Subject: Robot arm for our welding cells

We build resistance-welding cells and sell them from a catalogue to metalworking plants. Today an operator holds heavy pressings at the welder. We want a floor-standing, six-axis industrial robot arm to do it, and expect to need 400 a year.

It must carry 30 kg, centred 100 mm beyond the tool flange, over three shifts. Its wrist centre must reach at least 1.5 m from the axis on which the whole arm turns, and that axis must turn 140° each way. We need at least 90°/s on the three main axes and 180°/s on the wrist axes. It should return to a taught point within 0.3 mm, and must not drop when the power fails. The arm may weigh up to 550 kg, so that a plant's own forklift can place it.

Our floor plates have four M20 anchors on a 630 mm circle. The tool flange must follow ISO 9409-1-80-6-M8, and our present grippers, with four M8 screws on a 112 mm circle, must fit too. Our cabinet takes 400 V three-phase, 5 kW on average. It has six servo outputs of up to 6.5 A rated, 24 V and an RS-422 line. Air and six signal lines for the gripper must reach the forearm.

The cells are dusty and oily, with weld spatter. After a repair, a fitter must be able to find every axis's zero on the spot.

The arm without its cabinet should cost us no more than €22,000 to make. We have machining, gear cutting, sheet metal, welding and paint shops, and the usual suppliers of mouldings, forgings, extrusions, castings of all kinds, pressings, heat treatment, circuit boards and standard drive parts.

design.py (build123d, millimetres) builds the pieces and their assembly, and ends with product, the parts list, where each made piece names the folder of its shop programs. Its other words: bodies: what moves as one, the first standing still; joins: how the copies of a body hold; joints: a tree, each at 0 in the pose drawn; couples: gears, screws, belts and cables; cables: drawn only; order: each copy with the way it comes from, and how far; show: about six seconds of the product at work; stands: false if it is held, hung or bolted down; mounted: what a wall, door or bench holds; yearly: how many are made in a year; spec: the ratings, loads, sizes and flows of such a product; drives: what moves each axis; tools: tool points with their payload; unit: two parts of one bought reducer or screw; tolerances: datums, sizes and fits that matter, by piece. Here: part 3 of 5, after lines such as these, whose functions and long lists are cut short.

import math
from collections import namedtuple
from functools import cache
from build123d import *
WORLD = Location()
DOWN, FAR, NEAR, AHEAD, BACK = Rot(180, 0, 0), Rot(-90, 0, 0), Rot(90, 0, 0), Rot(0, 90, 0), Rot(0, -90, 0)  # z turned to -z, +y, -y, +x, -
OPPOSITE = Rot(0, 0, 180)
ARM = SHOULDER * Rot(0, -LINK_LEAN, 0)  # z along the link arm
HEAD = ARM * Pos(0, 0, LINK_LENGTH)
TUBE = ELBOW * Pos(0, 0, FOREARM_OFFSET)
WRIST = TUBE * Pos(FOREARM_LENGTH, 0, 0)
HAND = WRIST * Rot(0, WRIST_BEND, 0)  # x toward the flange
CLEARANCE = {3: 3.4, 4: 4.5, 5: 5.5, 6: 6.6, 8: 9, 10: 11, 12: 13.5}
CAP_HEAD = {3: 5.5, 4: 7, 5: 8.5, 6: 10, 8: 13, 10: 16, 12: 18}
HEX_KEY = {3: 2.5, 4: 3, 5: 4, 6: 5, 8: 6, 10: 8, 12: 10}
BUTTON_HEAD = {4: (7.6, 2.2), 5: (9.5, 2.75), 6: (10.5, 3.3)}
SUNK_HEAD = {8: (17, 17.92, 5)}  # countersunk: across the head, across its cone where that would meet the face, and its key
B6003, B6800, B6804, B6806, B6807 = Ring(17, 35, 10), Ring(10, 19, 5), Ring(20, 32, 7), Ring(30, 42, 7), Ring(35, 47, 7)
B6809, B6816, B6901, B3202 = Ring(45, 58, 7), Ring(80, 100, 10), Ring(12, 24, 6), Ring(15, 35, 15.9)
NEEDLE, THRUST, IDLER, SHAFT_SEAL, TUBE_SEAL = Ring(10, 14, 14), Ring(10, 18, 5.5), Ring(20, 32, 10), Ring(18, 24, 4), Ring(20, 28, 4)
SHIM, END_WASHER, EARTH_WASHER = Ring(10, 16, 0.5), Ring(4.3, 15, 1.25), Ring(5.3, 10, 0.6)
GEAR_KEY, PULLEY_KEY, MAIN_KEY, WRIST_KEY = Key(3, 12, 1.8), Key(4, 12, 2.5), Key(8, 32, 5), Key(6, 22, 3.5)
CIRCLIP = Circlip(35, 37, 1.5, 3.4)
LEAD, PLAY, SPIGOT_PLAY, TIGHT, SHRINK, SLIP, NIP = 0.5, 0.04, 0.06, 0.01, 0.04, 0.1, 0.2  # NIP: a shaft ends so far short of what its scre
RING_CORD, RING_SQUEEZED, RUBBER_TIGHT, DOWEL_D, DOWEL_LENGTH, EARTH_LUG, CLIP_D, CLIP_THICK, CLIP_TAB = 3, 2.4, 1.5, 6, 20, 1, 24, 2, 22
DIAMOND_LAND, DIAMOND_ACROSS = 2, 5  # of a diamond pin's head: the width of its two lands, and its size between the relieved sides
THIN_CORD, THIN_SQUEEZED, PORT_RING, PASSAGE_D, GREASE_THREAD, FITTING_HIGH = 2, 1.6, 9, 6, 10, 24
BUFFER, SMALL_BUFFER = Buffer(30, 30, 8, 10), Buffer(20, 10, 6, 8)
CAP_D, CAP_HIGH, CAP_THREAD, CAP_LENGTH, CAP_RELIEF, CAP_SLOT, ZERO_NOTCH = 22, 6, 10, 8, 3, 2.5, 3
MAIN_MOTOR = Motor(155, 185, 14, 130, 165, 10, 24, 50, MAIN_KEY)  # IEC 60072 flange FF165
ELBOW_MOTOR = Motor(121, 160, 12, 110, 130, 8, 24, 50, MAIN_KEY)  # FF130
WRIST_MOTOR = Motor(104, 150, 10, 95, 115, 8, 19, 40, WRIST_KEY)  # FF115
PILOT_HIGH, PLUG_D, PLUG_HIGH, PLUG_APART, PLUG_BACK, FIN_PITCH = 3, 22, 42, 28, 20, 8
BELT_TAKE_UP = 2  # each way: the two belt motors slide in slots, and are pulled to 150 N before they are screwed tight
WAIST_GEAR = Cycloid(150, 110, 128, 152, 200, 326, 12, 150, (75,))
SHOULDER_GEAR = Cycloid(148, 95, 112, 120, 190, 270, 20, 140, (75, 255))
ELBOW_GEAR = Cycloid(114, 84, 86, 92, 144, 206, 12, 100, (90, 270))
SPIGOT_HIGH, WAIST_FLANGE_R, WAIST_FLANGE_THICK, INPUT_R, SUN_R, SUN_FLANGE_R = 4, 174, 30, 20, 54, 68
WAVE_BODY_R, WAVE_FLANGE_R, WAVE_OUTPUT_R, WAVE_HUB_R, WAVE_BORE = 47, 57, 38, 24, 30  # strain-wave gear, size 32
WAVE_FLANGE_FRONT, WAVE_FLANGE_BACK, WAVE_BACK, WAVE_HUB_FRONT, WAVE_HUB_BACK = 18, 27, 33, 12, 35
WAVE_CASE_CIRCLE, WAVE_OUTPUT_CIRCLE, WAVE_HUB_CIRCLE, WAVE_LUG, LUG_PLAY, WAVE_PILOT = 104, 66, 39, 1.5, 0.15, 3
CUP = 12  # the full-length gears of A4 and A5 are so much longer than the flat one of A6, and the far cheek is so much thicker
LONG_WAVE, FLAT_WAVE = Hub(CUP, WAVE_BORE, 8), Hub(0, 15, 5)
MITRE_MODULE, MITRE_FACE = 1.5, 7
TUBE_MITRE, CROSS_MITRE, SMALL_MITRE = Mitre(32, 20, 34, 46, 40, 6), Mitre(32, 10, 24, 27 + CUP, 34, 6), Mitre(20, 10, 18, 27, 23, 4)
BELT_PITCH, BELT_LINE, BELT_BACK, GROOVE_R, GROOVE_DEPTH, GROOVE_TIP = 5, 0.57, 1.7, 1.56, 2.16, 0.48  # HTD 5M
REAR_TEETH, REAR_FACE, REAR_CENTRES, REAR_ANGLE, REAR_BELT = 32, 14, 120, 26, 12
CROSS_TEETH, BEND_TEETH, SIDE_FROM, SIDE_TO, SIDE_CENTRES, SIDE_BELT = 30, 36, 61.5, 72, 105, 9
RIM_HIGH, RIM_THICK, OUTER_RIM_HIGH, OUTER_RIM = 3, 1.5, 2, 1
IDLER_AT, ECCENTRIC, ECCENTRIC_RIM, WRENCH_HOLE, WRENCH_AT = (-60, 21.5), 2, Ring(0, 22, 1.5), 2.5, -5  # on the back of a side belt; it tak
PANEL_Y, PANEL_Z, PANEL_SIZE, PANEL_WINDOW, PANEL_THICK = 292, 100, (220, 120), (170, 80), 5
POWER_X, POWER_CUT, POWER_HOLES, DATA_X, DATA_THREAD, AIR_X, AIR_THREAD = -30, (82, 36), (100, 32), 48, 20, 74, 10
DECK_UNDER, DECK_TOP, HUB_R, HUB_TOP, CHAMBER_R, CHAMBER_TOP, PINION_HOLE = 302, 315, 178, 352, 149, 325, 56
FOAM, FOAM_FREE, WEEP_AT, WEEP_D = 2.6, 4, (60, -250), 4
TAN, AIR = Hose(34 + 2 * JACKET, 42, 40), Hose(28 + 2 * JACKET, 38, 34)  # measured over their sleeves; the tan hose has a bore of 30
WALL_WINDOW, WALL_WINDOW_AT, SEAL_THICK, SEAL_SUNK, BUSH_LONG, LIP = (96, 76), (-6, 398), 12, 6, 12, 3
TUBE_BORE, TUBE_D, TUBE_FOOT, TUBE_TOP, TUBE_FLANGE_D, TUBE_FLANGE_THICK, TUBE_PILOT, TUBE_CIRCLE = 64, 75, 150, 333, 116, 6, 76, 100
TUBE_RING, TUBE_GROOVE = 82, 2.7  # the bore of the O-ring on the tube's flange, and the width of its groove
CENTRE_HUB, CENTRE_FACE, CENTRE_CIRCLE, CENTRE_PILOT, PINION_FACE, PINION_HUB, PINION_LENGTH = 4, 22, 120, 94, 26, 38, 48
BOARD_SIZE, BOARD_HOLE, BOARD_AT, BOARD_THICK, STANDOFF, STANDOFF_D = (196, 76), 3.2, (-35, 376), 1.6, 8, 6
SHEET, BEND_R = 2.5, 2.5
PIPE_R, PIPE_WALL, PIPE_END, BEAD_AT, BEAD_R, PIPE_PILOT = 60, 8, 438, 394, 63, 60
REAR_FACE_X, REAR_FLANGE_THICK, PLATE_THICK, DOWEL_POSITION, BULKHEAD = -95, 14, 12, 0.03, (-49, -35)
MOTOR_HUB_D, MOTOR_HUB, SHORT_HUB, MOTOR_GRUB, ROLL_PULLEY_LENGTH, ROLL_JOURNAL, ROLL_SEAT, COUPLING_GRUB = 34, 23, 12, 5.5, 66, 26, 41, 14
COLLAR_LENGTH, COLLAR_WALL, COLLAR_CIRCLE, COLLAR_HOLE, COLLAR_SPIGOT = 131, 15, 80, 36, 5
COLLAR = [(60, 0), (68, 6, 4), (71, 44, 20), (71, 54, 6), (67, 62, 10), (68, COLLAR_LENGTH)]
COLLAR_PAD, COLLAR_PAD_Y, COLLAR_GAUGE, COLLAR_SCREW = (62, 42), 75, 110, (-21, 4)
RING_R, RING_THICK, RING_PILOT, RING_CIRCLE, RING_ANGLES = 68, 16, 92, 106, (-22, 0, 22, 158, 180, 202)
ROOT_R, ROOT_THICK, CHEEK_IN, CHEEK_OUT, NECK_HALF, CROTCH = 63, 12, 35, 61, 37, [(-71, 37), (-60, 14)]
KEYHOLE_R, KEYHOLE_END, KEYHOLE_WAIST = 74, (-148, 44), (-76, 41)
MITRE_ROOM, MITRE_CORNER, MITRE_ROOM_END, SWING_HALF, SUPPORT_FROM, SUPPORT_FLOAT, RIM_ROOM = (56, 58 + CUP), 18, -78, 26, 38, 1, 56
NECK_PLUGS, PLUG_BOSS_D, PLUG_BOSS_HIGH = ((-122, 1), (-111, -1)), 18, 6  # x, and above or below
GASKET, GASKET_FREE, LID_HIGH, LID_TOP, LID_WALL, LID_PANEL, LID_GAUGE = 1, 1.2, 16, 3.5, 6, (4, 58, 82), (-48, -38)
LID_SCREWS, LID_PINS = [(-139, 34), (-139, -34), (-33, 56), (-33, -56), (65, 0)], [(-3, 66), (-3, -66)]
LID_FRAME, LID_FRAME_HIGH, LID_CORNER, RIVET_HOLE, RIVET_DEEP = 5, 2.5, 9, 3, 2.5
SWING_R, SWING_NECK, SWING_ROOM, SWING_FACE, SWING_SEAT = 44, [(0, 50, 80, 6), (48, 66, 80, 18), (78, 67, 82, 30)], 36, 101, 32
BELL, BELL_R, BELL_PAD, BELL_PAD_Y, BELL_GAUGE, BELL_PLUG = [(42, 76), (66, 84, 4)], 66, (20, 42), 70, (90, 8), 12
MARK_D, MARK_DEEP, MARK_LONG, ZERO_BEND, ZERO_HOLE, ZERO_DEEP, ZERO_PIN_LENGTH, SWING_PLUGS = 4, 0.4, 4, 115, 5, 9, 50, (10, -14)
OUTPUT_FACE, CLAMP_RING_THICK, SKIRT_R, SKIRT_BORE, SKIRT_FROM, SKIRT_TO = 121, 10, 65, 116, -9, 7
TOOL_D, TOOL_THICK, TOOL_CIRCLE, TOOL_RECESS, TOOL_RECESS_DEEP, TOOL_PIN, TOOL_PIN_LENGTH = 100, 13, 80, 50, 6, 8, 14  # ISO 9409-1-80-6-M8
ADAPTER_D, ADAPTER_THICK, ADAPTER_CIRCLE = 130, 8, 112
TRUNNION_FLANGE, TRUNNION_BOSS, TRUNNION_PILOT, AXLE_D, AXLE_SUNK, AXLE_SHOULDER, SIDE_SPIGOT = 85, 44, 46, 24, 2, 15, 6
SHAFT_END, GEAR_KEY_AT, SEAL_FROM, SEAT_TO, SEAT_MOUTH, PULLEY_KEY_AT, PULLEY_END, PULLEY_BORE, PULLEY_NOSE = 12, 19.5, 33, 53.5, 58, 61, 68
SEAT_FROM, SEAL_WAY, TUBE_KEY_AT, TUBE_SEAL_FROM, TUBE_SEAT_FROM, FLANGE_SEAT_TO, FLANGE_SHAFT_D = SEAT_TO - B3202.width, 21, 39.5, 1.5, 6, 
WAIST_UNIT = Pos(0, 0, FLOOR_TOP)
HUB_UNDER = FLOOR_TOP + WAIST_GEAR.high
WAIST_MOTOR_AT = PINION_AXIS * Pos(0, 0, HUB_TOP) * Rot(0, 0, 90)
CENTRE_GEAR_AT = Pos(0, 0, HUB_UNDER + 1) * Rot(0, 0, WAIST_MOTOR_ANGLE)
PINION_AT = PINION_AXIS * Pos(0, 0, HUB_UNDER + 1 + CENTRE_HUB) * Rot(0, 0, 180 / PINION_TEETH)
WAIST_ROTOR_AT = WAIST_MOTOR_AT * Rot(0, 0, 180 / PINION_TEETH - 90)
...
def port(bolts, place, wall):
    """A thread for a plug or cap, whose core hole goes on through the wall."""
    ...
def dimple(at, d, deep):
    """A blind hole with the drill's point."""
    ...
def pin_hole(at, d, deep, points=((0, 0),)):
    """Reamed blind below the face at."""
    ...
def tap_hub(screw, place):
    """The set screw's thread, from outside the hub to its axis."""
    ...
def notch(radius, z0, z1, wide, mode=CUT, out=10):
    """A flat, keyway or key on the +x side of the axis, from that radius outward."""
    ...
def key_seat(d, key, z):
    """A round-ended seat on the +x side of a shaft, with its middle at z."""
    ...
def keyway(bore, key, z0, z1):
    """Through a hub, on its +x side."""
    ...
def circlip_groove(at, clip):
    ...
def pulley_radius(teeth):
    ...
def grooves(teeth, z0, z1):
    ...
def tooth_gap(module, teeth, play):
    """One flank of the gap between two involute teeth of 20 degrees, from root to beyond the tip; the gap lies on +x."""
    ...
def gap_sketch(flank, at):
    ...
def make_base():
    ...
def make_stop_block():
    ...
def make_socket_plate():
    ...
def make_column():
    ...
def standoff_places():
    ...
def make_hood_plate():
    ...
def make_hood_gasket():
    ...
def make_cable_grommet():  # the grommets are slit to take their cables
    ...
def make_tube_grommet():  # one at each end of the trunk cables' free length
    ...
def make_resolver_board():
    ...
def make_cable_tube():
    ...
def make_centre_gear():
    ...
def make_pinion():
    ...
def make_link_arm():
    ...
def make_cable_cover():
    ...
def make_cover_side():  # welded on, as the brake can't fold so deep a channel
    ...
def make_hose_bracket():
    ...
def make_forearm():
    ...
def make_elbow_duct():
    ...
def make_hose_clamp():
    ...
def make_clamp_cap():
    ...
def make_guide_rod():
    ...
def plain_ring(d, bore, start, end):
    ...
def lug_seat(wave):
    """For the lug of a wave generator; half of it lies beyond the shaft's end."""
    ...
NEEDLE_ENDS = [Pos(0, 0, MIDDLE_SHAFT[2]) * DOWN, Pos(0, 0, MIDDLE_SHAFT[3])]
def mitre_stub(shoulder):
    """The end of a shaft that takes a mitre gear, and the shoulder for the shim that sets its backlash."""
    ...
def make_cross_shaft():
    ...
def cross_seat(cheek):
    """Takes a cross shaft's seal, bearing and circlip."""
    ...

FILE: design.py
def keyed_pulley_blank(teeth):
    """The small pulleys have their rim inside, the large one outside."""
    tip, bore, nose, well = pulley_radius(teeth), PULLEY_BORE / 2, PULLEY_NOSE / 2, END_WASHER.outside / 2 + 1
    ring = ([(nose, SIDE_FROM - RIM_THICK), (tip + RIM_HIGH, SIDE_FROM - RIM_THICK), (tip + RIM_HIGH, SIDE_FROM), (tip, SIDE_FROM), (tip, SIDE_TO)] if teeth == CROSS_TEETH else
            [(nose, SIDE_FROM), (tip, SIDE_FROM), (tip, SIDE_TO), (tip + OUTER_RIM_HIGH, SIDE_TO), (tip + OUTER_RIM_HIGH, SIDE_TO + OUTER_RIM)])
    return [(bore, SEAT_TO, -LEAD), (nose, SEAT_TO), *ring, (well, ring[-1][1], -LEAD), (well, PULLEY_END), (bore, PULLEY_END)]


def keyed_pulley(teeth):
    with BuildPart() as pulley:
        turned(keyed_pulley_blank(teeth))
        grooves(teeth, SIDE_FROM, SIDE_TO)
        keyway(PULLEY_BORE, PULLEY_KEY, SEAT_TO, PULLEY_END)
    return pulley.part


def make_cross_pulley():
    return keyed_pulley(CROSS_TEETH)


def make_trunnion_pulley():
    return keyed_pulley(BEND_TEETH)


SIDE_PULLEY_FACE = SIDE_TO - SWING_HALF - WAVE_HUB_BACK


def side_pulley_blank():
    tip, top, spigot, bore = pulley_radius(BEND_TEETH), SIDE_PULLEY_FACE, (WAVE_BORE - PLAY) / 2, (B6901.outside - TIGHT) / 2
    return [(bore - 1.5, -SIDE_SPIGOT, -LEAD), (spigot, -SIDE_SPIGOT, -LEAD), (spigot, 0), (tip, 0), (tip, top), (tip + OUTER_RIM_HIGH, top), (tip + OUTER_RIM_HIGH, top + OUTER_RIM),
            (bore, top + OUTER_RIM, -LEAD), (bore, 2 - SIDE_SPIGOT), (bore - 1.5, 2 - SIDE_SPIGOT)]


def make_side_pulley():
    with BuildPart() as pulley:
        turned(side_pulley_blank())
        grooves(BEND_TEETH, 0, SIDE_PULLEY_FACE)
        clear(SIDE_PULLEY_BOLTS, SIDE_PULLEY_AT, sunk=5 + OUTER_RIM)
    return pulley.part


def pulley_axle_blank():
    foot, journal, shoulder = (WAVE_BORE - PLAY / 2) / 2, (B6901.bore - TIGHT) / 2, AXLE_END - 2 * B6901.width
    return [(0, -AXLE_SUNK), (foot, -AXLE_SUNK, -LEAD), (foot, WAVE_PILOT, -LEAD), (AXLE_D / 2, WAVE_PILOT), (AXLE_D / 2, shoulder - 3, -1), (AXLE_SHOULDER / 2, shoulder - 3),
            (AXLE_SHOULDER / 2, shoulder), (journal, shoulder), (journal, AXLE_END - NIP, -LEAD), (0, AXLE_END - NIP)]


def make_pulley_axle():  # stands in the hollow of the bend gear, and takes the belt's pull off its wave generator
    with BuildPart() as axle:
        turned(pulley_axle_blank())
        for bolts in (AXLE_BOLT, END_BOLTS[3]):
            tap(bolts, BEND_UNIT)
    return axle.part


ECCENTRIC_HIGH = IDLER_FOOT + IDLER.width + ECCENTRIC_RIM.width


def eccentric_blank():
    r, rim, under = (IDLER.bore + TIGHT) / 2, ECCENTRIC_RIM.outside / 2, ECCENTRIC_HIGH - ECCENTRIC_RIM.width
    return [(0, 0), (r, 0, -0.3), (r, under), (rim, under), (rim, ECCENTRIC_HIGH, -0.3), (0, ECCENTRIC_HIGH)]


def make_eccentric():  # turned by a pin wrench until the belt is tight
    with BuildPart() as eccentric:
        turned(eccentric_blank())
        clear(IDLER_BOLTS[0], IDLER_PLACES[0], sunk=ECCENTRIC_HIGH - IDLER_BOLTS[0].grip)
        disc(Pos(WRENCH_AT, 0), WRENCH_HOLE, ECCENTRIC_HIGH, CUT)
    return eccentric.part


FLANGE_SHAFT_END = OUTPUT_FACE - WAVE_HUB_FRONT - 1


def flange_shaft_blank():
    journal, body, stub, front, rear = (B6003.bore + TIGHT) / 2, FLANGE_SHAFT_D / 2, (FLAT_WAVE.bore - PLAY / 2) / 2, FLANGE_SEAT_TO - B6003.width, SWING_SEAT + B6003.width
    return [*mitre_stub(journal), (journal, rear), (body, rear), (body, front), (journal, front), (journal, FLANGE_SEAT_TO + 1, -LEAD), (stub, FLANGE_SEAT_TO + 1), (stub, FLANGE_SHAFT_END, -1), (0, FLANGE_SHAFT_END)]


def make_flange_shaft():
    with BuildPart() as shaft:
        turned(flange_shaft_blank())
        key_seat(SMALL_MITRE.bore, GEAR_KEY, GEAR_KEY_AT)
        key_seat(FLAT_WAVE.bore, lug_seat(FLAT_WAVE), FLANGE_SHAFT_END)
    return shaft.part


# ---- Wrist ----
@cache
def collar_casting():
    room, floor = WAVE_BODY_R + 1, COLLAR_WALL + 2
    with BuildPart() as collar:
        turned([(0, 0), *COLLAR, (0, COLLAR_LENGTH)])
        slab([(u, v, 4) for u, v in corners(COLLAR_PAD)], Pos(0, COLLAR_PAD_Y, COLLAR_LENGTH - COLLAR_PAD[1] / 2) * FAR, -22)
        fillet(collar.edges(Select.NEW), 2)
        turned([(COLLAR_HOLE / 2, -5), (COLLAR_HOLE / 2, floor), (room + 10, floor, 8), (room + 12, 80 - CUP, 8), (room, 90 - CUP, 4), (room, COLLAR_LENGTH), (0, COLLAR_LENGTH), (0, -5)], mode=CUT)
    return collar.part


def make_collar():
    with BuildPart() as collar:
        add(collar_casting())
        turned([(COLLAR_HOLE / 2, 0), (PIPE_PILOT / 2, 0), (PIPE_PILOT / 2, -COLLAR_SPIGOT, -LEAD), (COLLAR_HOLE / 2, -COLLAR_SPIGOT)])
        seat(Pos(0, 0, -COLLAR_SPIGOT) * DOWN, B6806.outside - TIGHT, B6806.width)
        seat(Pos(0, 0, COLLAR_LENGTH), 2 * WAVE_FLANGE_R + PLAY, CUP + WAVE_FLANGE_BACK)
        clear(COLLAR_BOLTS, COLLAR_AT, sunk=2)
        for bolts in (ROLL_CASE_BOLTS, PAD_BOLT):
            tap(bolts, COLLAR_AT)
        port(stud(ROLL_GAUGE, CAP_THREAD, CAP_LENGTH), COLLAR_AT, ROLL_GAUGE_WALL)  # the gauge feels the zero pin
    return collar.part


def output_ring_blank():
    spigot, top, bore, seal = (WAVE_BORE - SPIGOT_PLAY) / 2, RING_THICK + WAVE_PILOT, (B6804.outside - TIGHT) / 2, (TUBE_SEAL.outside - TIGHT) / 2
    way, hub, mouth = TUBE_SEAL.bore / 2 + 1.5, TUBE_MITRE.hub / 2 + 1, TUBE_SEAT_FROM + B6804.width + 1
    return [(way, -WAVE_PILOT), (spigot, -WAVE_PILOT, -LEAD), (spigot, 0), (WAVE_OUTPUT_R, 0), (WAVE_OUTPUT_R, 1.5), (RING_R, 1.5, -LEAD), (RING_R, RING_THICK, -2), (RING_PILOT / 2, RING_THICK),
            (RING_PILOT / 2, top, -LEAD), (hub, top, -LEAD), (hub, mouth), (bore, mouth, -LEAD), (bore, TUBE_SEAT_FROM), (seal, TUBE_SEAT_FROM, -0.3), (seal, TUBE_SEAL_FROM), (way, TUBE_SEAL_FROM)]


def make_output_ring():
    with BuildPart() as ring:
        turned(output_ring_blank())
        clear(ROLL_OUTPUT_BOLTS, RING_AT, sunk=7)
        tap(ROOT_BOLTS, RING_AT, RING_THICK - 1.5)
        pin_hole(DOWN, DOWEL_D - TIGHT, DOWEL_LENGTH / 2, WAVE_PIN)
        disc(Pos(0, RING_CIRCLE / 2), DOWEL_D - TIGHT, RING_THICK, CUT)
    return ring.part


def keyhole(at, inset=0, bosses=False):
    """The outline of cheeks, gaskets and covers; with bosses, the room inside a cover."""
    (x0, h0), (x1, h1), r = KEYHOLE_END, KEYHOLE_WAIST, KEYHOLE_R
    touch = polar(2 * r, [math.degrees(math.atan2(h1, x1) - math.acos(r / math.hypot(x1, h1)))])[0]
    with BuildSketch(Plane(at)) as sketch:
        with BuildLine():
            Polyline(touch, (x1, h1), (x0, h0), (x0, -h0), (x1, -h1), (touch[0], -touch[1]))
            ThreePointArc(touch, (r, 0), (touch[0], -touch[1]))
        make_face()
        fillet(sketch.vertices().group_by(Axis.X)[1], 30)
        fillet(sketch.vertices().group_by(Axis.X)[0], 9)
        if inset:
            offset(amount=-inset)
        if bosses:
            with Locations(LID_SCREWS + LID_PINS):
                Circle(7.5, mode=CUT)
    return sketch.sketch


@cache
def wrist_body_casting():
    with BuildPart() as body:
        for side, out in ((NEAR, CHEEK_OUT), (FAR, CHEEK_OUT + CUP)):
            extrude(keyhole(side * Pos(0, 0, CHEEK_IN)), amount=out - CHEEK_IN)
        fillet(body.faces().filter_by(lambda f: abs(abs(f.center().Y) - CHEEK_IN) < 0.01).edges(), 3)
        across([(ROOT_X + 4, NECK_HALF), *((*p, 6) for p in CROTCH), *((x, -z, 6) for x, z in CROTCH[::-1]), (ROOT_X + 4, -NECK_HALF)], -CHEEK_IN - 4, CHEEK_IN + 4)
        turned([(0, 0), (ROOT_R, 0), (ROOT_R - 1, ROOT_THICK, 2), (0, ROOT_THICK)], Pos(ROOT_X, 0, 0) * ALONG)
        for bolts in BODY_PLUGS:
            turned([(0, 0), (PLUG_BOSS_D / 2 - 1, 0, 1.5), (PLUG_BOSS_D / 2, -PLUG_BOSS_HIGH - 1), (0, -PLUG_BOSS_HIGH - 1)], WRIST.inverse() * bolts.seat)
        slab(rounded(MITRE_ROOM, MITRE_CORNER), Pos(ROOT_X, CUP / 2, 0) * ALONG, MITRE_ROOM_END - ROOT_X, CUT)
        slab(corners((2 * ROOT_R, 2 * ROOT_R)), Pos(ROOT_X, 0, 0) * NEAR * Pos(0, 0, CHEEK_OUT), 4, CUT)
    return body.part


CHEEK_RECESS, BODY_WALL = (CHEEK_OUT - SUPPORT_FROM - B6816.width, CHEEK_OUT - SWING_HALF - WAVE_FLANGE_FRONT), PLUG_BOSS_HIGH + NECK_HALF - MITRE_ROOM[0] / 2


def make_wrist_body():
    root = Pos(ROOT_X, 0, 0) * BACK
    with BuildPart() as body:
        add(wrist_body_casting())
        seat(root, RING_PILOT + 3 * PLAY, WAVE_PILOT + THIN_SQUEEZED)
        pin_hole(root * Pos(0, -RING_CIRCLE / 2), DOWEL_D + 3 * TIGHT, DOWEL_LENGTH / 2 + 1)
        seat(Pos(MITRE_ROOM_END, 0, 0) * BACK, B6800.outside - TIGHT, B6800.width)
        disc(Pos(MITRE_ROOM_END, 0, 0) * AHEAD, B6800.outside - 4, B6800.width + 1.5, CUT)
        for cheek, deep in zip(CHEEKS, CHEEK_RECESS):
            face = cheek * Pos(0, 0, CHEEK_OUT)
            seat(face, 2 * WAVE_FLANGE_R + PLAY, deep)
            disc(face, 2 * WAVE_BODY_R + 2, CHEEK_IN - CHEEK_OUT - CUP, CUT)
            disc(face * Pos(-SIDE_CENTRES, 0), RIM_ROOM, SEAT_MOUTH - CHEEK_OUT, CUT)
            cross_seat(cheek * Pos(-SIDE_CENTRES, 0))
        seat(NEAR * Pos(0, 0, SUPPORT_FROM + B6816.width), B6816.outside + PLAY / 2, B6816.width + SUPPORT_FLOAT)  # this bearing floats; the bend gear's locates
        disc(NEAR * Pos(*LID_GAUGE, CHEEK_OUT), ZERO_HOLE, CHEEK_IN - CHEEK_OUT, CUT)  # guides the zeroing pin into the swing housing
        clear(ROOT_BOLTS, WRIST)
        for bolts in (BEND_CASE_BOLTS, *LID_BOLTS, *LID_SMALL_BOLTS, *IDLER_BOLTS):
            tap(bolts, WRIST)
        for bolts in BODY_PLUGS:
            port(bolts, WRIST, BODY_WALL)
    return body.part


@cache
def wrist_cover_casting():
    panel = Pos(LID_PANEL[0], 0, LID_HIGH)
    with BuildPart() as room:
        extrude(keyhole(WORLD, LID_WALL, bosses=True), amount=LID_HIGH - LID_TOP)
        fillet(room.faces().sort_by(Axis.Z)[-1].edges(), 2)
        disc(Pos(*LID_GAUGE, 6), 16, LID_HIGH, CUT)
    with BuildPart() as cover:
        extrude(keyhole(WORLD), amount=LID_HIGH, taper=3)
        fillet(cover.faces().sort_by(Axis.Z)[-1].edges(), 4)
        slab(rounded(LID_PANEL[1:], 4), panel, LID_FRAME_HIGH)  # frame of the rating plate, with a boss in each corner
        with BuildSketch(Plane(panel * Pos(0, 0, 0.5))):
            Rectangle(LID_PANEL[1] - 2 * LID_FRAME, LID_PANEL[2] - 2 * LID_FRAME)
            with Locations(corners([side - 2 * LID_FRAME for side in LID_PANEL[1:]])):
                Circle(LID_CORNER, mode=CUT)
        extrude(amount=LID_FRAME_HIGH, mode=CUT)
        add(room.part, mode=CUT)
    return cover.part


def make_wrist_cover():
    with BuildPart() as cover:
        add(wrist_cover_casting())
        for bolts in (LID_BOLTS[0], LID_SMALL_BOLTS[0]):
            clear(bolts, LID_PLACES[0], sunk=5)
        tap(stud(LID_GAUGES[0], CAP_THREAD, CAP_LENGTH), LID_PLACES[0], LID_HIGH - 6)
        disc(Pos(0, 0, LID_HIGH + LID_FRAME_HIGH), RIVET_HOLE, -RIVET_DEEP, CUT, RIVETS)
    return cover.part


def make_gasket():
    with BuildPart() as gasket:
        extrude(keyhole(WORLD), amount=GASKET_FREE)
        extrude(keyhole(WORLD, LID_WALL, bosses=True), amount=GASKET_FREE, mode=CUT)
        for bolts in (LID_BOLTS[0], LID_SMALL_BOLTS[0]):
            disc(WORLD, CLEARANCE[bolts.size], GASKET_FREE, CUT, bolts.points)
    return gasket.part


@cache
def swing_housing_casting():
    with BuildPart() as housing:
        loft([outline(rounded((wide, high), corner), Location(Plane.YZ.offset(x))) for x, wide, high, corner in SWING_NECK], ruled=True)
        turned([(0, BELL[0][1]), *BELL, (BELL_R, SWING_FACE), (0, SWING_FACE)], ALONG)
        fillet(housing.edges(Select.NEW), 2)
        slab(rounded(BELL_PAD, 3), Pos(SWING_FACE - BELL_PAD[0] / 2 - 1, -BELL_PAD_Y, 0) * NEAR, -12)
        for side in (NEAR, FAR):
            disc(side * Pos(0, 0, SWING_HALF), 2 * WAVE_BODY_R + 3, 10, CUT)
        disc(NEAR * Pos(0, 0, -SWING_HALF), 2 * SWING_R, 2 * SWING_HALF)
        turned([(0, 0), ((TRUNNION_PILOT - PLAY) / 2, 0), ((TRUNNION_PILOT - PLAY) / 2, WAVE_PILOT, -LEAD), (0, WAVE_PILOT)], NEAR * Pos(0, 0, SWING_HALF))
    return housing.part


HOUSING_WALLS = (SWING_R - SWING_ROOM / 2 + 1,) * 2 + (BELL_PAD_Y - WAVE_BODY_R + 3,)


def make_swing_housing():
    floor, mouth = OUTPUT_FACE - WAVE_FLANGE_BACK, OUTPUT_FACE - WAVE_HUB_BACK - 2
    with BuildPart() as housing:
        add(swing_housing_casting())
        seat(NEAR * Pos(0, 0, SWING_HALF + WAVE_PILOT), SWING_ROOM, SWING_HALF + WAVE_PILOT + SWING_ROOM / 2 + 1)
        seat(ALONG * Pos(0, 0, SWING_FACE), 2 * WAVE_FLANGE_R + PLAY, SWING_FACE - floor)
        disc(ALONG * Pos(0, 0, floor), 2 * WAVE_BODY_R + 2, mouth - floor, CUT)
        seat(ALONG * Pos(0, 0, mouth), B6003.outside - TIGHT, mouth - SWING_SEAT)
        disc(ALONG, B6003.outside - 2, SWING_SEAT, CUT)
        circlip_groove(ALONG * Pos(0, 0, FLANGE_SEAT_TO), CIRCLIP)
        seat(FAR * Pos(0, 0, SWING_HALF), WAVE_BORE, AXLE_SUNK)
        pin_hole(FAR * Pos(0, 0, SWING_HALF), DOWEL_D - TIGHT, DOWEL_LENGTH / 2, WAVE_PIN)
        dimple(BEND_GAUGE, ZERO_HOLE, ZERO_DEEP)
        for bolts in (BEND_OUTPUT_BOLTS, AXLE_BOLT):
            clear(bolts, HAND)
        for bolts in (FLANGE_CASE_BOLTS, stud(FLANGE_GAUGE, CAP_THREAD, CAP_LENGTH)):
            tap(bolts, HAND)
        for bolts, wall in zip(HOUSING_PLUGS, HOUSING_WALLS):
            port(bolts, HAND, wall)
    return housing.part


def trunnion_blank():
    journal, shoulder, floor = (B6816.bore + TIGHT) / 2, SUPPORT_FROM + B6816.width - SWING_HALF, WAVE_PILOT + THIN_SQUEEZED
    bore, seal, (top, seat_from, seal_from) = (B3202.outside - TIGHT) / 2, (SHAFT_SEAL.outside - TIGHT) / 2, (s - SWING_HALF for s in (SEAT_MOUTH, SEAT_FROM, SEAL_FROM))
    return [(SEAL_WAY / 2, floor), (TRUNNION_PILOT / 2, floor), (TRUNNION_PILOT / 2, 0, -LEAD), (journal, 0, -1), (journal, shoulder), (TRUNNION_FLANGE / 2, shoulder), (TRUNNION_FLANGE / 2, shoulder + 3, -LEAD),
            (TRUNNION_BOSS / 2, shoulder + 3), (TRUNNION_BOSS / 2, top, -LEAD), (bore, top, -LEAD), (bore, seat_from), (seal, seat_from, -LEAD), (seal, seal_from), (SEAL_WAY / 2, seal_from)]


def make_trunnion():
    with BuildPart() as trunnion:
        turned(trunnion_blank())
        circlip_groove(Pos(0, 0, SEAT_TO - SWING_HALF), CIRCLIP)
        clear(BEND_OUTPUT_BOLTS, TRUNNION_AT, sunk=5)
    return trunnion.part


def mark_spot(radius):
    return polar(2 * (radius - MARK_DEEP) + MARK_D, [MARK_ANGLE])


def zero_mark(radius, z0, z1):
    """A6 is at zero when the lines on clamp ring and tool flange meet."""
    disc(Pos(0, 0, z0), MARK_D, z1 - z0, CUT, mark_spot(radius))


def clamp_ring_blank():
    step = OUTPUT_FACE - WAVE_FLANGE_FRONT - SWING_FACE
    return [(WAVE_FLANGE_R + 0.1, 0.3, -LEAD), (BELL_R, 0.3, -1), (BELL_R, CLAMP_RING_THICK, -1), (WAVE_BODY_R + 0.5, CLAMP_RING_THICK, -LEAD), (WAVE_BODY_R + 0.5, step), (WAVE_FLANGE_R + 0.1, step)]


def make_clamp_ring():
    with BuildPart() as ring:
        turned(clamp_ring_blank())
        clear(FLANGE_CASE_BOLTS, CLAMP_RING_AT)
        zero_mark(BELL_R, CLAMP_RING_THICK - MARK_LONG, CLAMP_RING_THICK)
    return ring.part

def tool_flange_blank():
    recess, floor = (TOOL_RECESS + PLAY / 2) / 2, TOOL_THICK - TOOL_RECESS_DEEP
    return [(0, 0), (SKIRT_BORE / 2, 0), (SKIRT_BORE / 2, SKIRT_FROM, -LEAD), (SKIRT_R, SKIRT_FROM, -1), (SKIRT_R, SKIRT_TO, -2), (TOOL_D / 2, SKIRT_TO), (TOOL_D / 2, TOOL_THICK, -LEAD), (recess, TOOL_THICK, -LEAD), (recess, floor), (0, floor)]


def make_tool_flange():
    with BuildPart() as tool:
        turned(tool_flange_blank())
        turned([(0, 0), ((WAVE_BORE - PLAY) / 2, 0), ((WAVE_BORE - PLAY) / 2, -WAVE_PILOT, -LEAD), (0, -WAVE_PILOT)])
        clear(FLANGE_OUTPUT_BOLTS, TOOL_AT, sunk=5.5)
        disc(WORLD, ADAPTER_BOLTS.size, TOOL_THICK, CUT, spaced(TOOL_CIRCLE, 6, 30))
        disc(WORLD, TOOL_PIN + TIGHT, TOOL_THICK, CUT, spaced(TOOL_CIRCLE, 1))
        zero_mark(SKIRT_R, SKIRT_FROM, SKIRT_FROM + MARK_LONG)
    return tool.part


def adapter_blank():
    return [(15, -4, -LEAD), ((TOOL_RECESS - PLAY / 2) / 2, -4, -LEAD), ((TOOL_RECESS - PLAY / 2) / 2, 0), (ADAPTER_D / 2, 0, -LEAD), (ADAPTER_D / 2, ADAPTER_THICK, -LEAD), (15, ADAPTER_THICK, -LEAD)]


def make_adapter_plate():
    with BuildPart() as plate:
        turned(adapter_blank())
        r, cone = CLEARANCE[ADAPTER_BOLTS.size] / 2, SUNK_HEAD[ADAPTER_BOLTS.size][1] / 2
        holes(ADAPTER_BOLTS, ADAPTER_AT, (0, -ADAPTER_THICK), (r, -ADAPTER_THICK), (r, r - cone), (cone, 0), (0, 0))
        disc(WORLD, TOOL_PIN - TIGHT, ADAPTER_THICK, CUT, spaced(TOOL_CIRCLE, 1))
        disc(WORLD, 8, ADAPTER_THICK, CUT, spaced(ADAPTER_CIRCLE, 4, 45))  # M8 for the gripper
    return plate.part


def zeroing_cap_blank():
    root = CAP_THREAD / 2 - 1.2
    return [(0, -CAP_LENGTH), (CAP_THREAD / 2, -CAP_LENGTH, -1), (CAP_THREAD / 2, -CAP_RELIEF), (root, -CAP_RELIEF), (root, 0), (CAP_D / 2, 0), (CAP_D / 2, CAP_HIGH, -1), (0, CAP_HIGH)]


def make_zeroing_cap():  # comes off for the gauge, which screws into its thread and feels a notch, hole or pin on the next link
    with BuildPart() as cap:
        turned(zeroing_cap_blank())
        slab(corners((CAP_D + 2, CAP_SLOT)), Pos(0, 0, CAP_HIGH), -CAP_SLOT, CUT)
    return cap.part


@cache
def make_screw(kind, size, length):
    with BuildPart() as screw:
        tip = [(0, -length), (size / 2, -length, -min(0.12 * size, 0.6))]
        if kind == "ISO4762":
            top, key = size, HEX_KEY[size]
            turned([*tip, (size / 2, 0), (CAP_HEAD[size] / 2, 0), (CAP_HEAD[size] / 2, top, -size / 10), (0, top)])
        elif kind == "ISO7380":
            (d, top), key = BUTTON_HEAD[size], max(size - 2, 2.5)
            turned([*tip, (size / 2, 0), (d / 2, 0), (d / 2, 0.4), (0.36 * d, 0.72 * top, 3), (0.22 * d, top), (0, top)])
        elif kind == "ISO10642":  # its length includes the head
            (d, cone, key), top = SUNK_HEAD[size], 0
            turned([*tip, (size / 2, (size - cone) / 2), (d / 2, (d - cone) / 2), (d / 2, 0), (0, 0)])
        else:
            top, key = 0, size / 2
            turned([*tip, (size / 2, 0), (0, 0)])
        with BuildSketch(Plane.XY.offset(top)):
            RegularPolygon(key / 2, 6, major_radius=False)
        extrude(amount=-0.45 * size, mode=CUT)
    return screw.part


def screws(name):
    return [b.seat * Pos(*p) * make_screw(b.kind, b.size, b.length) for b in SCREWS[name] for p in b.points]


def race(inner, outer, z0, z1, inside):
    split_at, middle, ridge = inner + 0.32 * (outer - inner), (z0 + z1) / 2, min(z1 - z0, outer - inner) / 8
    r = split_at if inside else split_at + 0.05
    return revolved((inner if inside else outer, z0, -0.3), (r, z0), (r, middle - ridge), (r + ridge, middle), (r, middle + ridge), (r, z1), (inner if inside else outer, z1, -0.3))


def make_bearing_ring(bearing, inside):
    return race(bearing.bore / 2, bearing.outside / 2, 0, bearing.width, inside)


def make_lip_seal(shaft, outside, z0, z1):
    return revolved((outside, z0), (outside, z1), (outside - 2, z1), (outside - 2, z0 + 2), (shaft + 3, z0 + 2), (shaft + 3, z1 - 2), (shaft, z1 - 3), (shaft + 1, z0))


def make_shaft_seal(seal):
    r0, r1 = seal.bore / 2, seal.outside / 2
    return revolved((r0, 1), (r0 + 1, 0), (r1, 0, -0.3), (r1, seal.width), (r0 + 1.5, seal.width))


def make_flat_ring(ring):
    return plain_ring(ring.outside, ring.bore, 0, ring.width)


def make_needle_bearing():
    return revolved((NEEDLE.bore / 2 + PLAY / 2, 0, -0.3), (NEEDLE.outside / 2, 0, -0.3), (NEEDLE.outside / 2, NEEDLE.width, -0.3), (NEEDLE.bore / 2 + PLAY / 2, NEEDLE.width, -0.3))


def make_thrust_race(on_shaft):
    r0, r1, half = THRUST.bore / 2 + (PLAY / 4 if on_shaft else SLIP), THRUST.outside / 2, THRUST.width / 2
    z, face, middle = half + 0.05 * on_shaft, THRUST.width * on_shaft, (THRUST.bore + THRUST.outside) / 4
    return revolved((r0, face), (r1, face), (r1, z), (middle + 1, z), (middle, z - 1), (middle - 1, z), (r0, z))


@cache
def make_key(key):
    with BuildPart() as bar:
        with BuildSketch(Plane.YZ):
            SlotOverall(key.long, key.wide, rotation=90)
        extrude(amount=key.wide)
    return bar.part


def key_at(place, d, z, key):
    return place * Pos(d / 2 - key.deep, 0, z) * make_key(key)


@cache
def make_circlip(clip):
    with BuildPart() as ring:
        disc(WORLD, clip.groove, clip.thick)
        disc(WORLD, clip.groove - 2 * clip.wide, clip.thick, CUT)
        notch(0, 0, clip.thick, clip.bore / 4, out=clip.groove)
    return ring.part


def make_o_ring(bore, cord=RING_CORD):
    with BuildPart() as ring:
        Torus((bore + cord) / 2, cord / 2)
    return ring.part


def plug_places(motor):
    return [Pos(motor.across / 2, side * PLUG_APART / 2, motor.length - PLUG_BACK) * AHEAD for side in (1, -1)]


def motor_rooms(motor):
    """Radius of the stator's bore, and the heights at which winding, brake and resolver end."""
    return round(0.25 * motor.across), motor.length - 62, motor.length - 30, motor.length - 6


@cache
def make_motor_stator(motor):
    half, corner, (bore, winding, _, back) = motor.across / 2, (motor.circle - CAP_HEAD[motor.screw]) / 2 - 1.5, motor_rooms(motor)
    with BuildPart() as stator:
        slab(rounded((motor.across,) * 2, 10), WORLD, motor.flange)
        turned([(0, 0), (motor.pilot / 2, 0), (motor.pilot / 2, -PILOT_HIGH, -LEAD), (0, -PILOT_HIGH)])
        with BuildSketch(Plane.XY.offset(motor.flange)) as body:
            Rectangle(motor.across, motor.across)
            Rectangle(2 * corner, 2 * corner, rotation=45, mode=Mode.INTERSECT)
            fillet(body.vertices(), 4)
        extrude(amount=motor.length - motor.flange)
        with BuildSketch(Plane.XY.offset(motor.flange + 12)):
            with PolarLocations(corner, 4, 45):
                with GridLocations(0, FIN_PITCH, 1, motor.across // 26):
                    Rectangle(10, FIN_PITCH / 2)
        extrude(amount=motor.length - motor.flange - 44, mode=CUT)
        turned([(0.58 * half, motor.length - 4), (0.78 * half, motor.length - 4), (0.8 * half, motor.length), (0.58 * half, motor.length)], mode=CUT)
        turned([(0, motor.length), (0.58 * half, motor.length), (0.56 * half, motor.length + 14, 4), (0, motor.length + 14)])
        for place in plug_places(motor):  # keyed power and resolver plugs
            turned([(0, -4), (PLUG_D / 2 + 2, -4), (PLUG_D / 2 + 2, 20, -1), (PLUG_D / 2, 20), (PLUG_D / 2, PLUG_HIGH, -3), (0, PLUG_HIGH)], place)
        shaft = motor.shaft / 2 + 0.05
        turned([(0, -PILOT_HIGH), (shaft, -PILOT_HIGH), (shaft, 20), (bore, 20), (bore, winding), (shaft, winding), (shaft, winding + 8), (bore + 6, winding + 8), (bore + 6, back), (0, back)], mode=CUT)
        with BuildSketch():
            with Locations(spaced(motor.circle, 4, 45)):
                SlotCenterToCenter(2 * BELT_TAKE_UP, CLEARANCE[motor.screw]) if motor is WRIST_MOTOR else Circle(CLEARANCE[motor.screw] / 2)
        extrude(amount=motor.flange, mode=CUT)
    return stator.part


@cache
def make_motor_rotor(motor):
    shaft, (bore, winding, _, back) = motor.shaft / 2, motor_rooms(motor)
    with BuildPart() as rotor:
        turned([(0, -motor.reach), (shaft, -motor.reach, -1), (shaft, 20.1), (bore - 0.6, 20.1), (bore - 0.6, winding - 0.1), (shaft, winding - 0.1), (shaft, back - 2), (0, back - 2)])
        notch(0, 2 - motor.reach, 2 - motor.reach + motor.key.long, motor.key.wide, Mode.ADD, shaft + motor.key.wide - motor.key.deep)
    return rotor.part


def make_brake(motor):
    bore, winding, brake, _ = motor_rooms(motor)
    return revolved((motor.shaft / 2 + 0.3, winding + 8), (bore + 6, winding + 8), (bore + 6, brake), (motor.shaft / 2 + 0.3, brake))


def make_resolver(motor):
    bore, _, brake, back = motor_rooms(motor)
    return revolved((motor.shaft / 2 + 0.3, brake + 4), (bore, brake + 4), (bore, back), (motor.shaft / 2 + 0.3, back))


def make_cycloid_carrier(gear, bolts, place):
    r, top, hollow = gear.carrier, gear.high - 10, gear is WAIST_GEAR
    middle = ([(SUN_R + 0.05, top - 6), (SUN_R + 0.05, 50), (TUBE_D / 2 + 3, 50), (TUBE_D / 2 + 3, 10), (50, 10), (50, 0)] if hollow else
              [(INPUT_R + 0.05, top - 6), (INPUT_R + 0.05, 52), (INPUT_R + 8, 52), (INPUT_R + 8, 40), (INPUT_R + 0.05, 40), (INPUT_R + 0.05, 0)])
    groove = gear.seal / 2
    with BuildPart() as carrier:
        turned([(groove - 0.5, 0), (groove - 0.5, RING_SQUEEZED), (groove + 3.5, RING_SQUEEZED), (groove + 3.5, 0), (r, 0, -LEAD), (r, 21), (r - 6, 21), (r - 6, 24), (r - 8, 24), (r - 8, top - 6), *middle])
        tap(bolts, place, thread_depth(bolts))
        for d, deep in ((PASSAGE_D, top), (PORT_RING + 2 * THIN_CORD, THIN_SQUEEZED)):
            disc(WORLD, d, deep, CUT, polar(gear.carrier_circle, gear.ports))
    return carrier.part


def make_cycloid_case(gear, joints, place, zero=None):
    r, hollow = gear.carrier, gear is WAIST_GEAR
    flanged = [(gear.radius, gear.high - WAIST_FLANGE_THICK), (WAIST_FLANGE_R, gear.high - WAIST_FLANGE_THICK, -1), (WAIST_FLANGE_R, gear.high, -1)] if hollow else [(gear.radius, gear.high, -1)]
    with BuildPart() as case:
        turned([(r + 12, 10), (gear.radius, 10, -1), *flanged, (gear.spigot, gear.high), (gear.spigot, gear.high + SPIGOT_HIGH, -LEAD), (gear.spigot - 6, gear.high + SPIGOT_HIGH), (gear.spigot - 6, gear.high - 2),
                *([(r - 7, gear.high - 2)] if hollow else [(0, gear.high - 2), (0, gear.high - 8), (r - 7, gear.high - 8)]), (r - 7, 51), (r + 6, 51), (r + 6, 49), (r + 12, 49)])
        for bolts in joints:
            clear(bolts, place) if hollow else tap(bolts, place, thread_depth(bolts))
        if zero:
            turned([(0, 0), (ZERO_NOTCH, 0), (0, -ZERO_NOTCH)], place.inverse() * zero * Pos(0, 0, gear.radius), CUT)
    return case.part


def make_main_bearing_ring(gear, inside):
    return race(gear.carrier - 8, gear.carrier + 12, 24, 49, inside)


def make_main_seal(gear):
    return make_lip_seal(gear.carrier, gear.carrier + 12, 10, 20)


def make_input_gear(gear):
    with BuildPart() as pinion:
        turned([(12 + PLAY / 4, -8, -LEAD), (INPUT_R, -8), (INPUT_R, 40.1), (INPUT_R + 7, 40.1), (INPUT_R + 7, 51.9), (INPUT_R, 51.9), (INPUT_R, gear.high - 9), (0, gear.high - 9), (0, 32), (12 + PLAY / 4, 32)])
        keyway(MAIN_MOTOR.shaft, MAIN_KEY, -8, 32)
    return pinion.part


def make_waist_input():
    top, bore = WAIST_GEAR.high + 1, B6816.bore / 2 + 2
    with BuildPart() as sun:
        turned([(bore, 50.1), (SUN_R, 50.1), (SUN_R, top - 14), (SUN_FLANGE_R, top - 14), (SUN_FLANGE_R, top), (CENTRE_PILOT / 2, top), (CENTRE_PILOT / 2, top + PILOT_HIGH, -LEAD), (bore, top + PILOT_HIGH)])
        tap(CENTRE_BOLTS, WAIST_UNIT, 14)
    return sun.part


@cache
def make_circular_spline():
    with BuildPart() as spline:
        turned([(41.1, WAVE_FLANGE_FRONT), (WAVE_FLANGE_R, WAVE_FLANGE_FRONT, -0.3), (WAVE_FLANGE_R, WAVE_FLANGE_BACK, -0.3), (WAVE_BODY_R, WAVE_FLANGE_BACK), (WAVE_BODY_R, WAVE_BACK, -LEAD),
                (WAVE_HUB_R + 0.05, WAVE_BACK), (WAVE_HUB_R + 0.05, WAVE_BACK - 2), (41.1, WAVE_BACK - 2)])
        disc(Pos(0, 0, WAVE_FLANGE_FRONT), CLEARANCE[5], WAVE_GRIP, CUT, WAVE_CASE_HOLES)
    return spline.part


def make_output_bearing_outer(wave):
    r, front = WAVE_OUTPUT_R + 0.05, WAVE_FLANGE_FRONT + wave.cup
    return revolved((r, 1), (WAVE_BODY_R, 1, -LEAD), (WAVE_BODY_R, front), (42, front), (42, 14.5), (r, 14.5), (r, 12), (r + 4, 8), (r, 4))


@cache
def make_output_bearing_inner():
    r = WAVE_OUTPUT_R
    with BuildPart() as ring:
        turned([(WAVE_BORE / 2, 0, -0.3), (r, 0), (r, 4), (r + 4, 8), (r, 12), (r, 15), (26, 15), (26, 8), (WAVE_BORE / 2, 8)])
        disc(WORLD, 5, 11, CUT, WAVE_OUTPUT_HOLES)
        disc(WORLD, DOWEL_D + 2 * TIGHT, 11, CUT, WAVE_DOWELS)
    return ring.part


def make_flexspline(wave):
    rim = WAVE_BACK + wave.cup - 2.5
    return revolved((26, 15), (41, 15), (41, rim), (40.2, rim), (40.2, 16), (26, 16))


@cache
def make_wave_generator(wave):
    bore, front = wave.bore / 2 + PLAY / 2, 8.1 - wave.cup
    with BuildPart() as generator:
        turned([(bore, front), (WAVE_HUB_R - 4, front), (WAVE_HUB_R - 4, 19), (40.1, 19), (40.1, WAVE_BACK - 2.1), (WAVE_HUB_R, WAVE_BACK - 2.1), (WAVE_HUB_R, WAVE_HUB_BACK), (bore, WAVE_HUB_BACK, -LEAD)])
        notch(wave.bore / 2 - WAVE_LUG, WAVE_HUB_FRONT, WAVE_HUB_BACK - SIDE_SPIGOT - 1, wave.lug, Mode.ADD, 3)
        disc(Pos(0, 0, WAVE_HUB_BACK), 4, -8, CUT, SIDE_PULLEY_BOLTS.points)
    return generator.part


@cache
def make_mitre_gear(gear):
    """A straight mitre gear with the apex of its cone at the origin."""
    cone, lean = MITRE_MODULE * gear.teeth / math.sqrt(2), math.sqrt(0.5)
    toe, bore = 1 - MITRE_FACE / cone, gear.bore / 2 + PLAY / 4
    heel = lambda rise, scale=1: (scale * lean * (cone + rise), scale * lean * (cone - rise))
    front, back = heel(-2 * MITRE_MODULE, toe), heel(-3 * MITRE_MODULE)
    flank = [(u - cone, v) for u, v in tooth_gap(MITRE_MODULE, gear.teeth * math.sqrt(2), 0.15)]
    with BuildPart() as gap:
        loft([gap_sketch([(k * u, k * v) for u, v in flank], Rot(0, 45, 0) * Pos(0, 0, k * cone)) for k in (toe - 0.05, 1.05)], ruled=True)
    with BuildPart() as mitre:
        turned([(bore, front[1]), *([front] if front[0] > bore + 0.2 else []), heel(MITRE_MODULE, toe), heel(MITRE_MODULE), back, (gear.hub / 2, back[1]), (gear.hub / 2, gear.back, -LEAD), (bore, gear.back, -0.3)])
        with PolarLocations(0, gear.teeth):
            add(gap.part, mode=CUT)
        keyway(gear.bore, GEAR_KEY, 0, gear.back)
        tap_hub(mitre_grub(gear, WORLD), WORLD)
    return mitre.part


@cache
def make_belt(wheels, wide):
    """The back of a toothed belt, anticlockwise round wheels of x, y and radius; an idler that runs on its back has a negative radius."""
    wheels = [(Vector(x, y), r + 0.02 if r > 0 else r - 0.02 - BELT_BACK) for x, y, r in wheels]
    spans = list(zip(wheels, wheels[1:] + wheels[:1]))
    slants = [math.degrees(math.atan2((b - a).Y, (b - a).X) - math.acos((r0 - r1) / (b - a).length)) for (a, r0), (b, r1) in spans]
    with BuildPart() as belt:
        with BuildSketch():
            for grow, mode in ((BELT_BACK, Mode.ADD), (0, CUT)):
                on = lambda centre, r, angle: centre + Vector(polar(2 * (r + grow), [angle])[0])
                with BuildLine():
                    for k, (wheel, ahead) in enumerate(spans):
                        wrap = (slants[k] - slants[k - 1]) % math.copysign(360, wheel[1])
                        ThreePointArc(*(on(*wheel, slants[k] - share * wrap) for share in (1, 0.5, 0)))
                        Line(on(*wheel, slants[k]), on(*ahead, slants[k]))
                make_face(mode=mode)
        extrude(amount=wide / 2, both=True)
    return belt.part


def make_rear_belt():
    return make_belt(tuple((x, 0, pulley_radius(REAR_TEETH)) for x in (0, REAR_CENTRES)), REAR_BELT)


def make_side_belt():
    return make_belt(((0, 0, pulley_radius(BEND_TEETH)), (*IDLER_AT, -IDLER.outside / 2), (-SIDE_CENTRES, 0, pulley_radius(CROSS_TEETH))), SIDE_BELT)


def make_buffer(buffer):
    return revolved((0, -buffer.length), (buffer.stud / 2, -buffer.length, -LEAD), (buffer.stud / 2, 0), (buffer.d / 2, 0), (buffer.d / 2, buffer.high, 2), (0, buffer.high))


def make_hose_gland(hose):
    r, lip = (hose.gland + RUBBER_TIGHT) / 2, hose.gland / 2 + LIP
    return revolved((hose.d / 2, -BUSH_LONG), (r, -BUSH_LONG, -1.5), (r, 0), (lip, 0), (lip, LIP, 1), (hose.d / 2, LIP))


def make_hose_grommet(hose):
    r = hose.grommet / 2
    return revolved((hose.d / 2, -LIP), (r + LIP, -LIP, 1), (r + LIP, 0), (r, 0), (r, SHEET), (r + 0.8, SHEET), (r - 0.5, SHEET + LIP), (hose.d / 2, SHEET + LIP))


def make_standoff():
    thread, floor = BOARD_BOLTS.size / 2, STANDOFF - thread_depth(BOARD_BOLTS)
    return revolved((0, 0), (STANDOFF_D / 2, 0), (STANDOFF_D / 2, STANDOFF), (thread, STANDOFF), (thread, floor), (0, floor))


def make_dowel(d=DOWEL_D, length=DOWEL_LENGTH):
    r, half = (d + TIGHT) / 2, length / 2
    return revolved((0, -half), (r, -half, -LEAD), (r, half, -LEAD), (0, half))


@cache
def make_diamond_pin():
    """Its round shank is pressed in; its head bears on two lands, at +x and -x."""
    land = math.sqrt((DOWEL_D + TIGHT) ** 2 - DIAMOND_LAND**2) / 2
    relief = [(land, DIAMOND_LAND / 2), (land, DOWEL_D), (-land, DOWEL_D), (-land, DIAMOND_LAND / 2), (0, DIAMOND_ACROSS / 2)]
    with BuildPart() as pin:
        add(make_dowel())
        for side in (WORLD, OPPOSITE):
            slab(relief, side, DOWEL_LENGTH / 2, CUT)
    return pin.part


@cache
def make_earth_lug():
    with BuildPart() as lug:
        slab([(-5, -5, 4.5), (9, -5, 2), (9, 5, 2), (-5, 5, 4.5)], WORLD, EARTH_LUG)
        disc(Pos(7, 0, 3.5) * AHEAD, 7, 11)
        disc(WORLD, CLEARANCE[5], EARTH_LUG, CUT)
    return lug.part


def make_cable_clip():
    ring = Pos(CLIP_TAB, 0, CLIP_D / 2 + CLIP_THICK) * NEAR * Pos(0, 0, -6)
    with BuildPart() as clip:
        slab([(-7, -6, 5), (CLIP_TAB, -6), (CLIP_TAB, 6), (-7, 6, 5)], WORLD, CLIP_THICK)
        disc(ring, CLIP_D + 2 * CLIP_THICK, 12)
        disc(ring, CLIP_D + SLIP, 12, CUT)
        disc(WORLD, CLEARANCE[CLIP_BOLT.size], CLIP_THICK, CUT)
    return clip.part


def make_power_socket():
    with BuildPart() as socket:
        slab(rounded((POWER_HOLES[0] + 12, POWER_HOLES[1] + 12), 5), WORLD, POWER_BOLTS.grip)
        slab(rounded((POWER_CUT[0] + 4, POWER_CUT[1] + 6), 5), WORLD, 28)
        slab(rounded((POWER_CUT[0] - 2, POWER_CUT[1] - 2), 3), WORLD, -24)
        slab(rounded((POWER_CUT[0] - 2, POWER_CUT[1]), 3), Pos(0, 0, 28), -14, CUT)
        disc(WORLD, CLEARANCE[POWER_BOLTS.size], POWER_BOLTS.grip, CUT, POWER_BOLTS.points)
    return socket.part


def make_panel_fitting(thread, d, bore=0):
    return revolved((bore / 2, -12), (thread / 2, -12, -LEAD), (thread / 2, 0), (d / 2, 0), (d / 2, FITTING_HIGH, -1), (d / 2 - 3, FITTING_HIGH), (d / 2 - 3, 10), (bore / 2, 10))


if __name__ == "__main__":
    main_motors, wrist_motors = (WAIST_MOTOR_AT, SHOULDER_MOTOR_AT), (ROLL_MOTOR_AT, BEND_MOTOR_AT, FLANGE_MOTOR_AT)
    waist_bearings = [CENTRE_GEAR_AT * Pos(0, 0, CENTRE_HUB + k * B6816.width) for k in (0, 1)]
    large_bearings = [*waist_bearings, WRIST * NEAR * Pos(0, 0, SUPPORT_FROM)]
    tube_bearings = [ROLL_PULLEY_AT * Pos(0, 0, ROLL_SEAT), RING_AT * Pos(0, 0, TUBE_SEAT_FROM)]
    pulley_bearings = [place * Pos(0, 0, SEAT_FROM) for place in CROSS_SHAFTS]
    flange_bearings = [FLANGE_SHAFT_AT * Pos(0, 0, z) for z in (SWING_SEAT, FLANGE_SEAT_TO - B6003.width)]
    circlips = [*(place * Pos(0, 0, SEAT_TO) for place in CROSS_SHAFTS), FLANGE_SHAFT_AT * Pos(0, 0, FLANGE_SEAT_TO)]
    roll_bearing, rod_bearing = ROLL_PULLEY_AT * Pos(0, 0, ROLL_JOURNAL), WRIST * Pos(MITRE_ROOM_END, 0, 0) * ALONG
    plate_bearing, collar_bearing, thrust_bearing = TUBE * ALONG * Pos(0, 0, REAR_FACE_X - B6807.width), COLLAR_AT * Pos(0, 0, -COLLAR_SPIGOT), TUBE * ALONG * NEEDLE_ENDS[1]
    ring_high, under_pilot, over_pilot = Pos(0, 0, RING_SQUEEZED / 2), Pos(0, 0, -PILOT_HIGH - RING_SQUEEZED / 2), Pos(0, 0, WAVE_PILOT + THIN_SQUEEZED / 2)
    wrist_cover, gasket, cross_shaft, cross_pulley, eccentric = make_wrist_cover(), make_gasket(), make_cross_shaft(), make_cross_pulley(), make_eccentric()
    bracket, cap, tube_grommet = make_hose_bracket(), make_zeroing_cap(), make_tube_grommet()
    ports = [at * Pos(*p, THIN_SQUEEZED / 2) for at, gear in ((WAIST_UNIT, WAIST_GEAR), (SHOULDER_UNIT, SHOULDER_GEAR), (ELBOW_UNIT, ELBOW_GEAR)) for p in polar(gear.carrier_circle, gear.ports)]
    assembly = Compound(children=[
        WORLD * make_base(),  # Base-1
        STOP_BLOCK_AT * make_stop_block(),  # Stop block-1
        PANEL_AT * make_socket_plate(),  # Socket plate-1
        PANEL_AT * Pos(POWER_X, 0, PANEL_THICK) * make_power_socket(),  # Power socket-1
        PANEL_AT * Pos(DATA_X, 0, PANEL_THICK) * make_panel_fitting(DATA_THREAD, 27),  # Data socket-1
        PANEL_AT * Pos(AIR_X, 0, PANEL_THICK) * make_panel_fitting(AIR_THREAD, 16),  # Air coupling-1
        *[place * make_panel_fitting(GREASE_THREAD, 16, PASSAGE_D) for place in DRAIN_ENDS],  # Drain fitting
        *[place * make_o_ring(PORT_RING, THIN_CORD) for place in ports],  # Port O-ring
        *[place * make_buffer(BUFFER) for place in WAIST_STOPS + SHOULDER_STOPS],  # Buffer
        *[place * make_buffer(SMALL_BUFFER) for place in ELBOW_STOPS],  # Small buffer
        WAIST_UNIT * make_cycloid_carrier(WAIST_GEAR, WAIST_CARRIER_BOLTS, WAIST_UNIT),  # Waist reducer carrier-1
        WAIST_UNIT * make_cycloid_case(WAIST_GEAR, [WAIST_CASE_BOLTS], WAIST_UNIT),  # Waist reducer case-1
        WAIST_UNIT * make_waist_input(),  # Waist reducer input-1
        WAIST_UNIT * make_main_bearing_ring(WAIST_GEAR, True),  # Waist bearing inner-1
        WAIST_UNIT * make_main_bearing_ring(WAIST_GEAR, False),  # Waist bearing outer-1
        WAIST_UNIT * make_main_seal(WAIST_GEAR),  # Waist lip seal-1
        WAIST_UNIT * ring_high * make_o_ring(WAIST_GEAR.seal),  # Waist O-ring-1
        Pos(0, 0, HUB_UNDER + SPIGOT_HIGH) * ring_high * make_o_ring(2 * (WAIST_GEAR.spigot - RING_CORD)),  # Case O-ring-1
        WAIST_UNIT * make_lip_seal(TUBE_D / 2, 50, 0, 10),  # Tube lip seal-1
        WORLD * make_column(),  # Column-1
        WORLD * make_cable_tube(),  # Cable tube-1
        Pos(0, 0, CHAMBER_TOP - THIN_SQUEEZED / 2) * make_o_ring(TUBE_RING, THIN_CORD),  # Tube O-ring-1
        CENTRE_GEAR_AT * make_centre_gear(),  # Centre gear-1
        PINION_AT * make_pinion(),  # Pinion-1
        WINDOW_AT * make_cable_grommet(),  # Cable grommet-1
        *[place * tube_grommet for place in (TUBE_GROMMET_AT, WEB_GROMMET_AT)],  # Tube grommet
        *[place * make_flat_ring(EARTH_WASHER) for place in EARTH_PLACES],  # Earth washer
        *[place * make_earth_lug() for place in LUG_PLACES],  # Earth lug
        *[place * make_hose_gland(TAN) for place in BUSH_PLACES],  # Hose gland
        AIR_BUSH_AT * make_hose_gland(AIR),  # Small hose gland-1
        *[place * make_hose_grommet(TAN) for place in TAN_GROMMETS],  # Hose grommet
        *[place * make_hose_grommet(AIR) for place in AIR_GROMMETS],  # Small hose grommet
        HOOD_PLATE_AT * Pos(0, 0, -(FOAM + FOAM_FREE) / 2) * make_hood_gasket(),  # Hood gasket-1
        HOOD_PLATE_AT * make_hood_plate(),  # Hood plate-1
        *[place * make_standoff() for place in standoff_places()],  # Standoff
        BOARD_PLACE * make_resolver_board(),  # Resolver board-1
        *[place * make_motor_stator(MAIN_MOTOR) for place in main_motors],  # Main motor stator
        *[place * make_motor_rotor(MAIN_MOTOR) for place in (WAIST_ROTOR_AT, SHOULDER_MOTOR_AT * Rot(0, 0, -90))],  # Main motor rotor
        *[place * make_brake(MAIN_MOTOR) for place in main_motors],  # Main motor brake
        *[place * make_resolver(MAIN_MOTOR) for place in main_motors],  # Main motor resolver
        *[place * under_pilot * make_o_ring(MAIN_MOTOR.pilot - 2 * RING_CORD) for place in main_motors],  # Main motor O-ring
        SHOULDER_UNIT * make_cycloid_carrier(SHOULDER_GEAR, SHOULDER_CARRIER_BOLTS, SHOULDER_UNIT),  # Shoulder reducer carrier-1

        SHOULDER_CASE_AT * make_cycloid_case(SHOULDER_GEAR, [SHOULDER_RING_BOLTS, SHOULDER_BEAM_BOLTS], SHOULDER_CASE_AT, ARM * SHOULDER_ZERO),  # Shoulder reducer case-1
        SHOULDER_UNIT * make_input_gear(SHOULDER_GEAR),  # Shoulder reducer input-1
        SHOULDER_UNIT * make_main_bearing_ring(SHOULDER_GEAR, True),  # Shoulder bearing inner-1
        SHOULDER_UNIT * make_main_bearing_ring(SHOULDER_GEAR, False),  # Shoulder bearing outer-1
        SHOULDER_UNIT * make_main_seal(SHOULDER_GEAR),  # Shoulder lip seal-1
        SHOULDER_UNIT * ring_high * make_o_ring(SHOULDER_GEAR.seal),  # Shoulder O-ring-1
        ARM * make_link_arm(),  # Link arm-1
        ARM * make_cable_cover(),  # Cable cover-1
        FLANK_PLACES[1] * make_cover_side(),  # Cover side-1
        *[place * bracket for place in BRACKET_PLACES],  # Hose bracket
        ELBOW_UNIT * make_cycloid_carrier(ELBOW_GEAR, ELBOW_CARRIER_BOLTS, ELBOW_UNIT),  # Elbow reducer carrier-1
        ELBOW_CASE_AT * make_cycloid_case(ELBOW_GEAR, [ELBOW_RING_BOLTS], ELBOW_CASE_AT, HEAD * ELBOW_ZERO),  # Elbow reducer case-1
        ELBOW_UNIT * make_input_gear(ELBOW_GEAR),  # Elbow reducer input-1
        ELBOW_UNIT * make_main_bearing_ring(ELBOW_GEAR, True),  # Elbow bearing inner-1
        ELBOW_UNIT * make_main_bearing_ring(ELBOW_GEAR, False),  # Elbow bearing outer-1
        ELBOW_UNIT * make_main_seal(ELBOW_GEAR),  # Elbow lip seal-1
        ELBOW_UNIT * ring_high * make_o_ring(ELBOW_GEAR.seal),  # Elbow O-ring-1
        ELBOW_MOTOR_AT * make_motor_stator(ELBOW_MOTOR),  # Elbow motor stator-1
        ELBOW_ROTOR_AT * make_motor_rotor(ELBOW_MOTOR),  # Elbow motor rotor-1
        ELBOW_MOTOR_AT * make_brake(ELBOW_MOTOR),  # Elbow motor brake-1
        ELBOW_MOTOR_AT * make_resolver(ELBOW_MOTOR),  # Elbow motor resolver-1
        ELBOW_MOTOR_AT * under_pilot * make_o_ring(ELBOW_MOTOR.pilot - 2 * RING_CORD),  # Elbow motor O-ring-1
        TUBE * make_forearm(),  # Forearm-1
        DUCT_AT * make_elbow_duct(),  # Elbow duct-1
        CLAMP_AT * make_hose_clamp(),  # Hose clamp-1
        CLAMP_AT * make_clamp_cap(),  # Clamp cap-1
        ROD_PLACE * make_guide_rod(),  # Guide rod-1
        CLIP_AT * make_cable_clip(),  # Cable clip-1
        *[place * make_dowel() for place in DOWEL_PLACES],  # Dowel
        *[place * make_diamond_pin() for place in DIAMOND_PLACES],  # Diamond pin
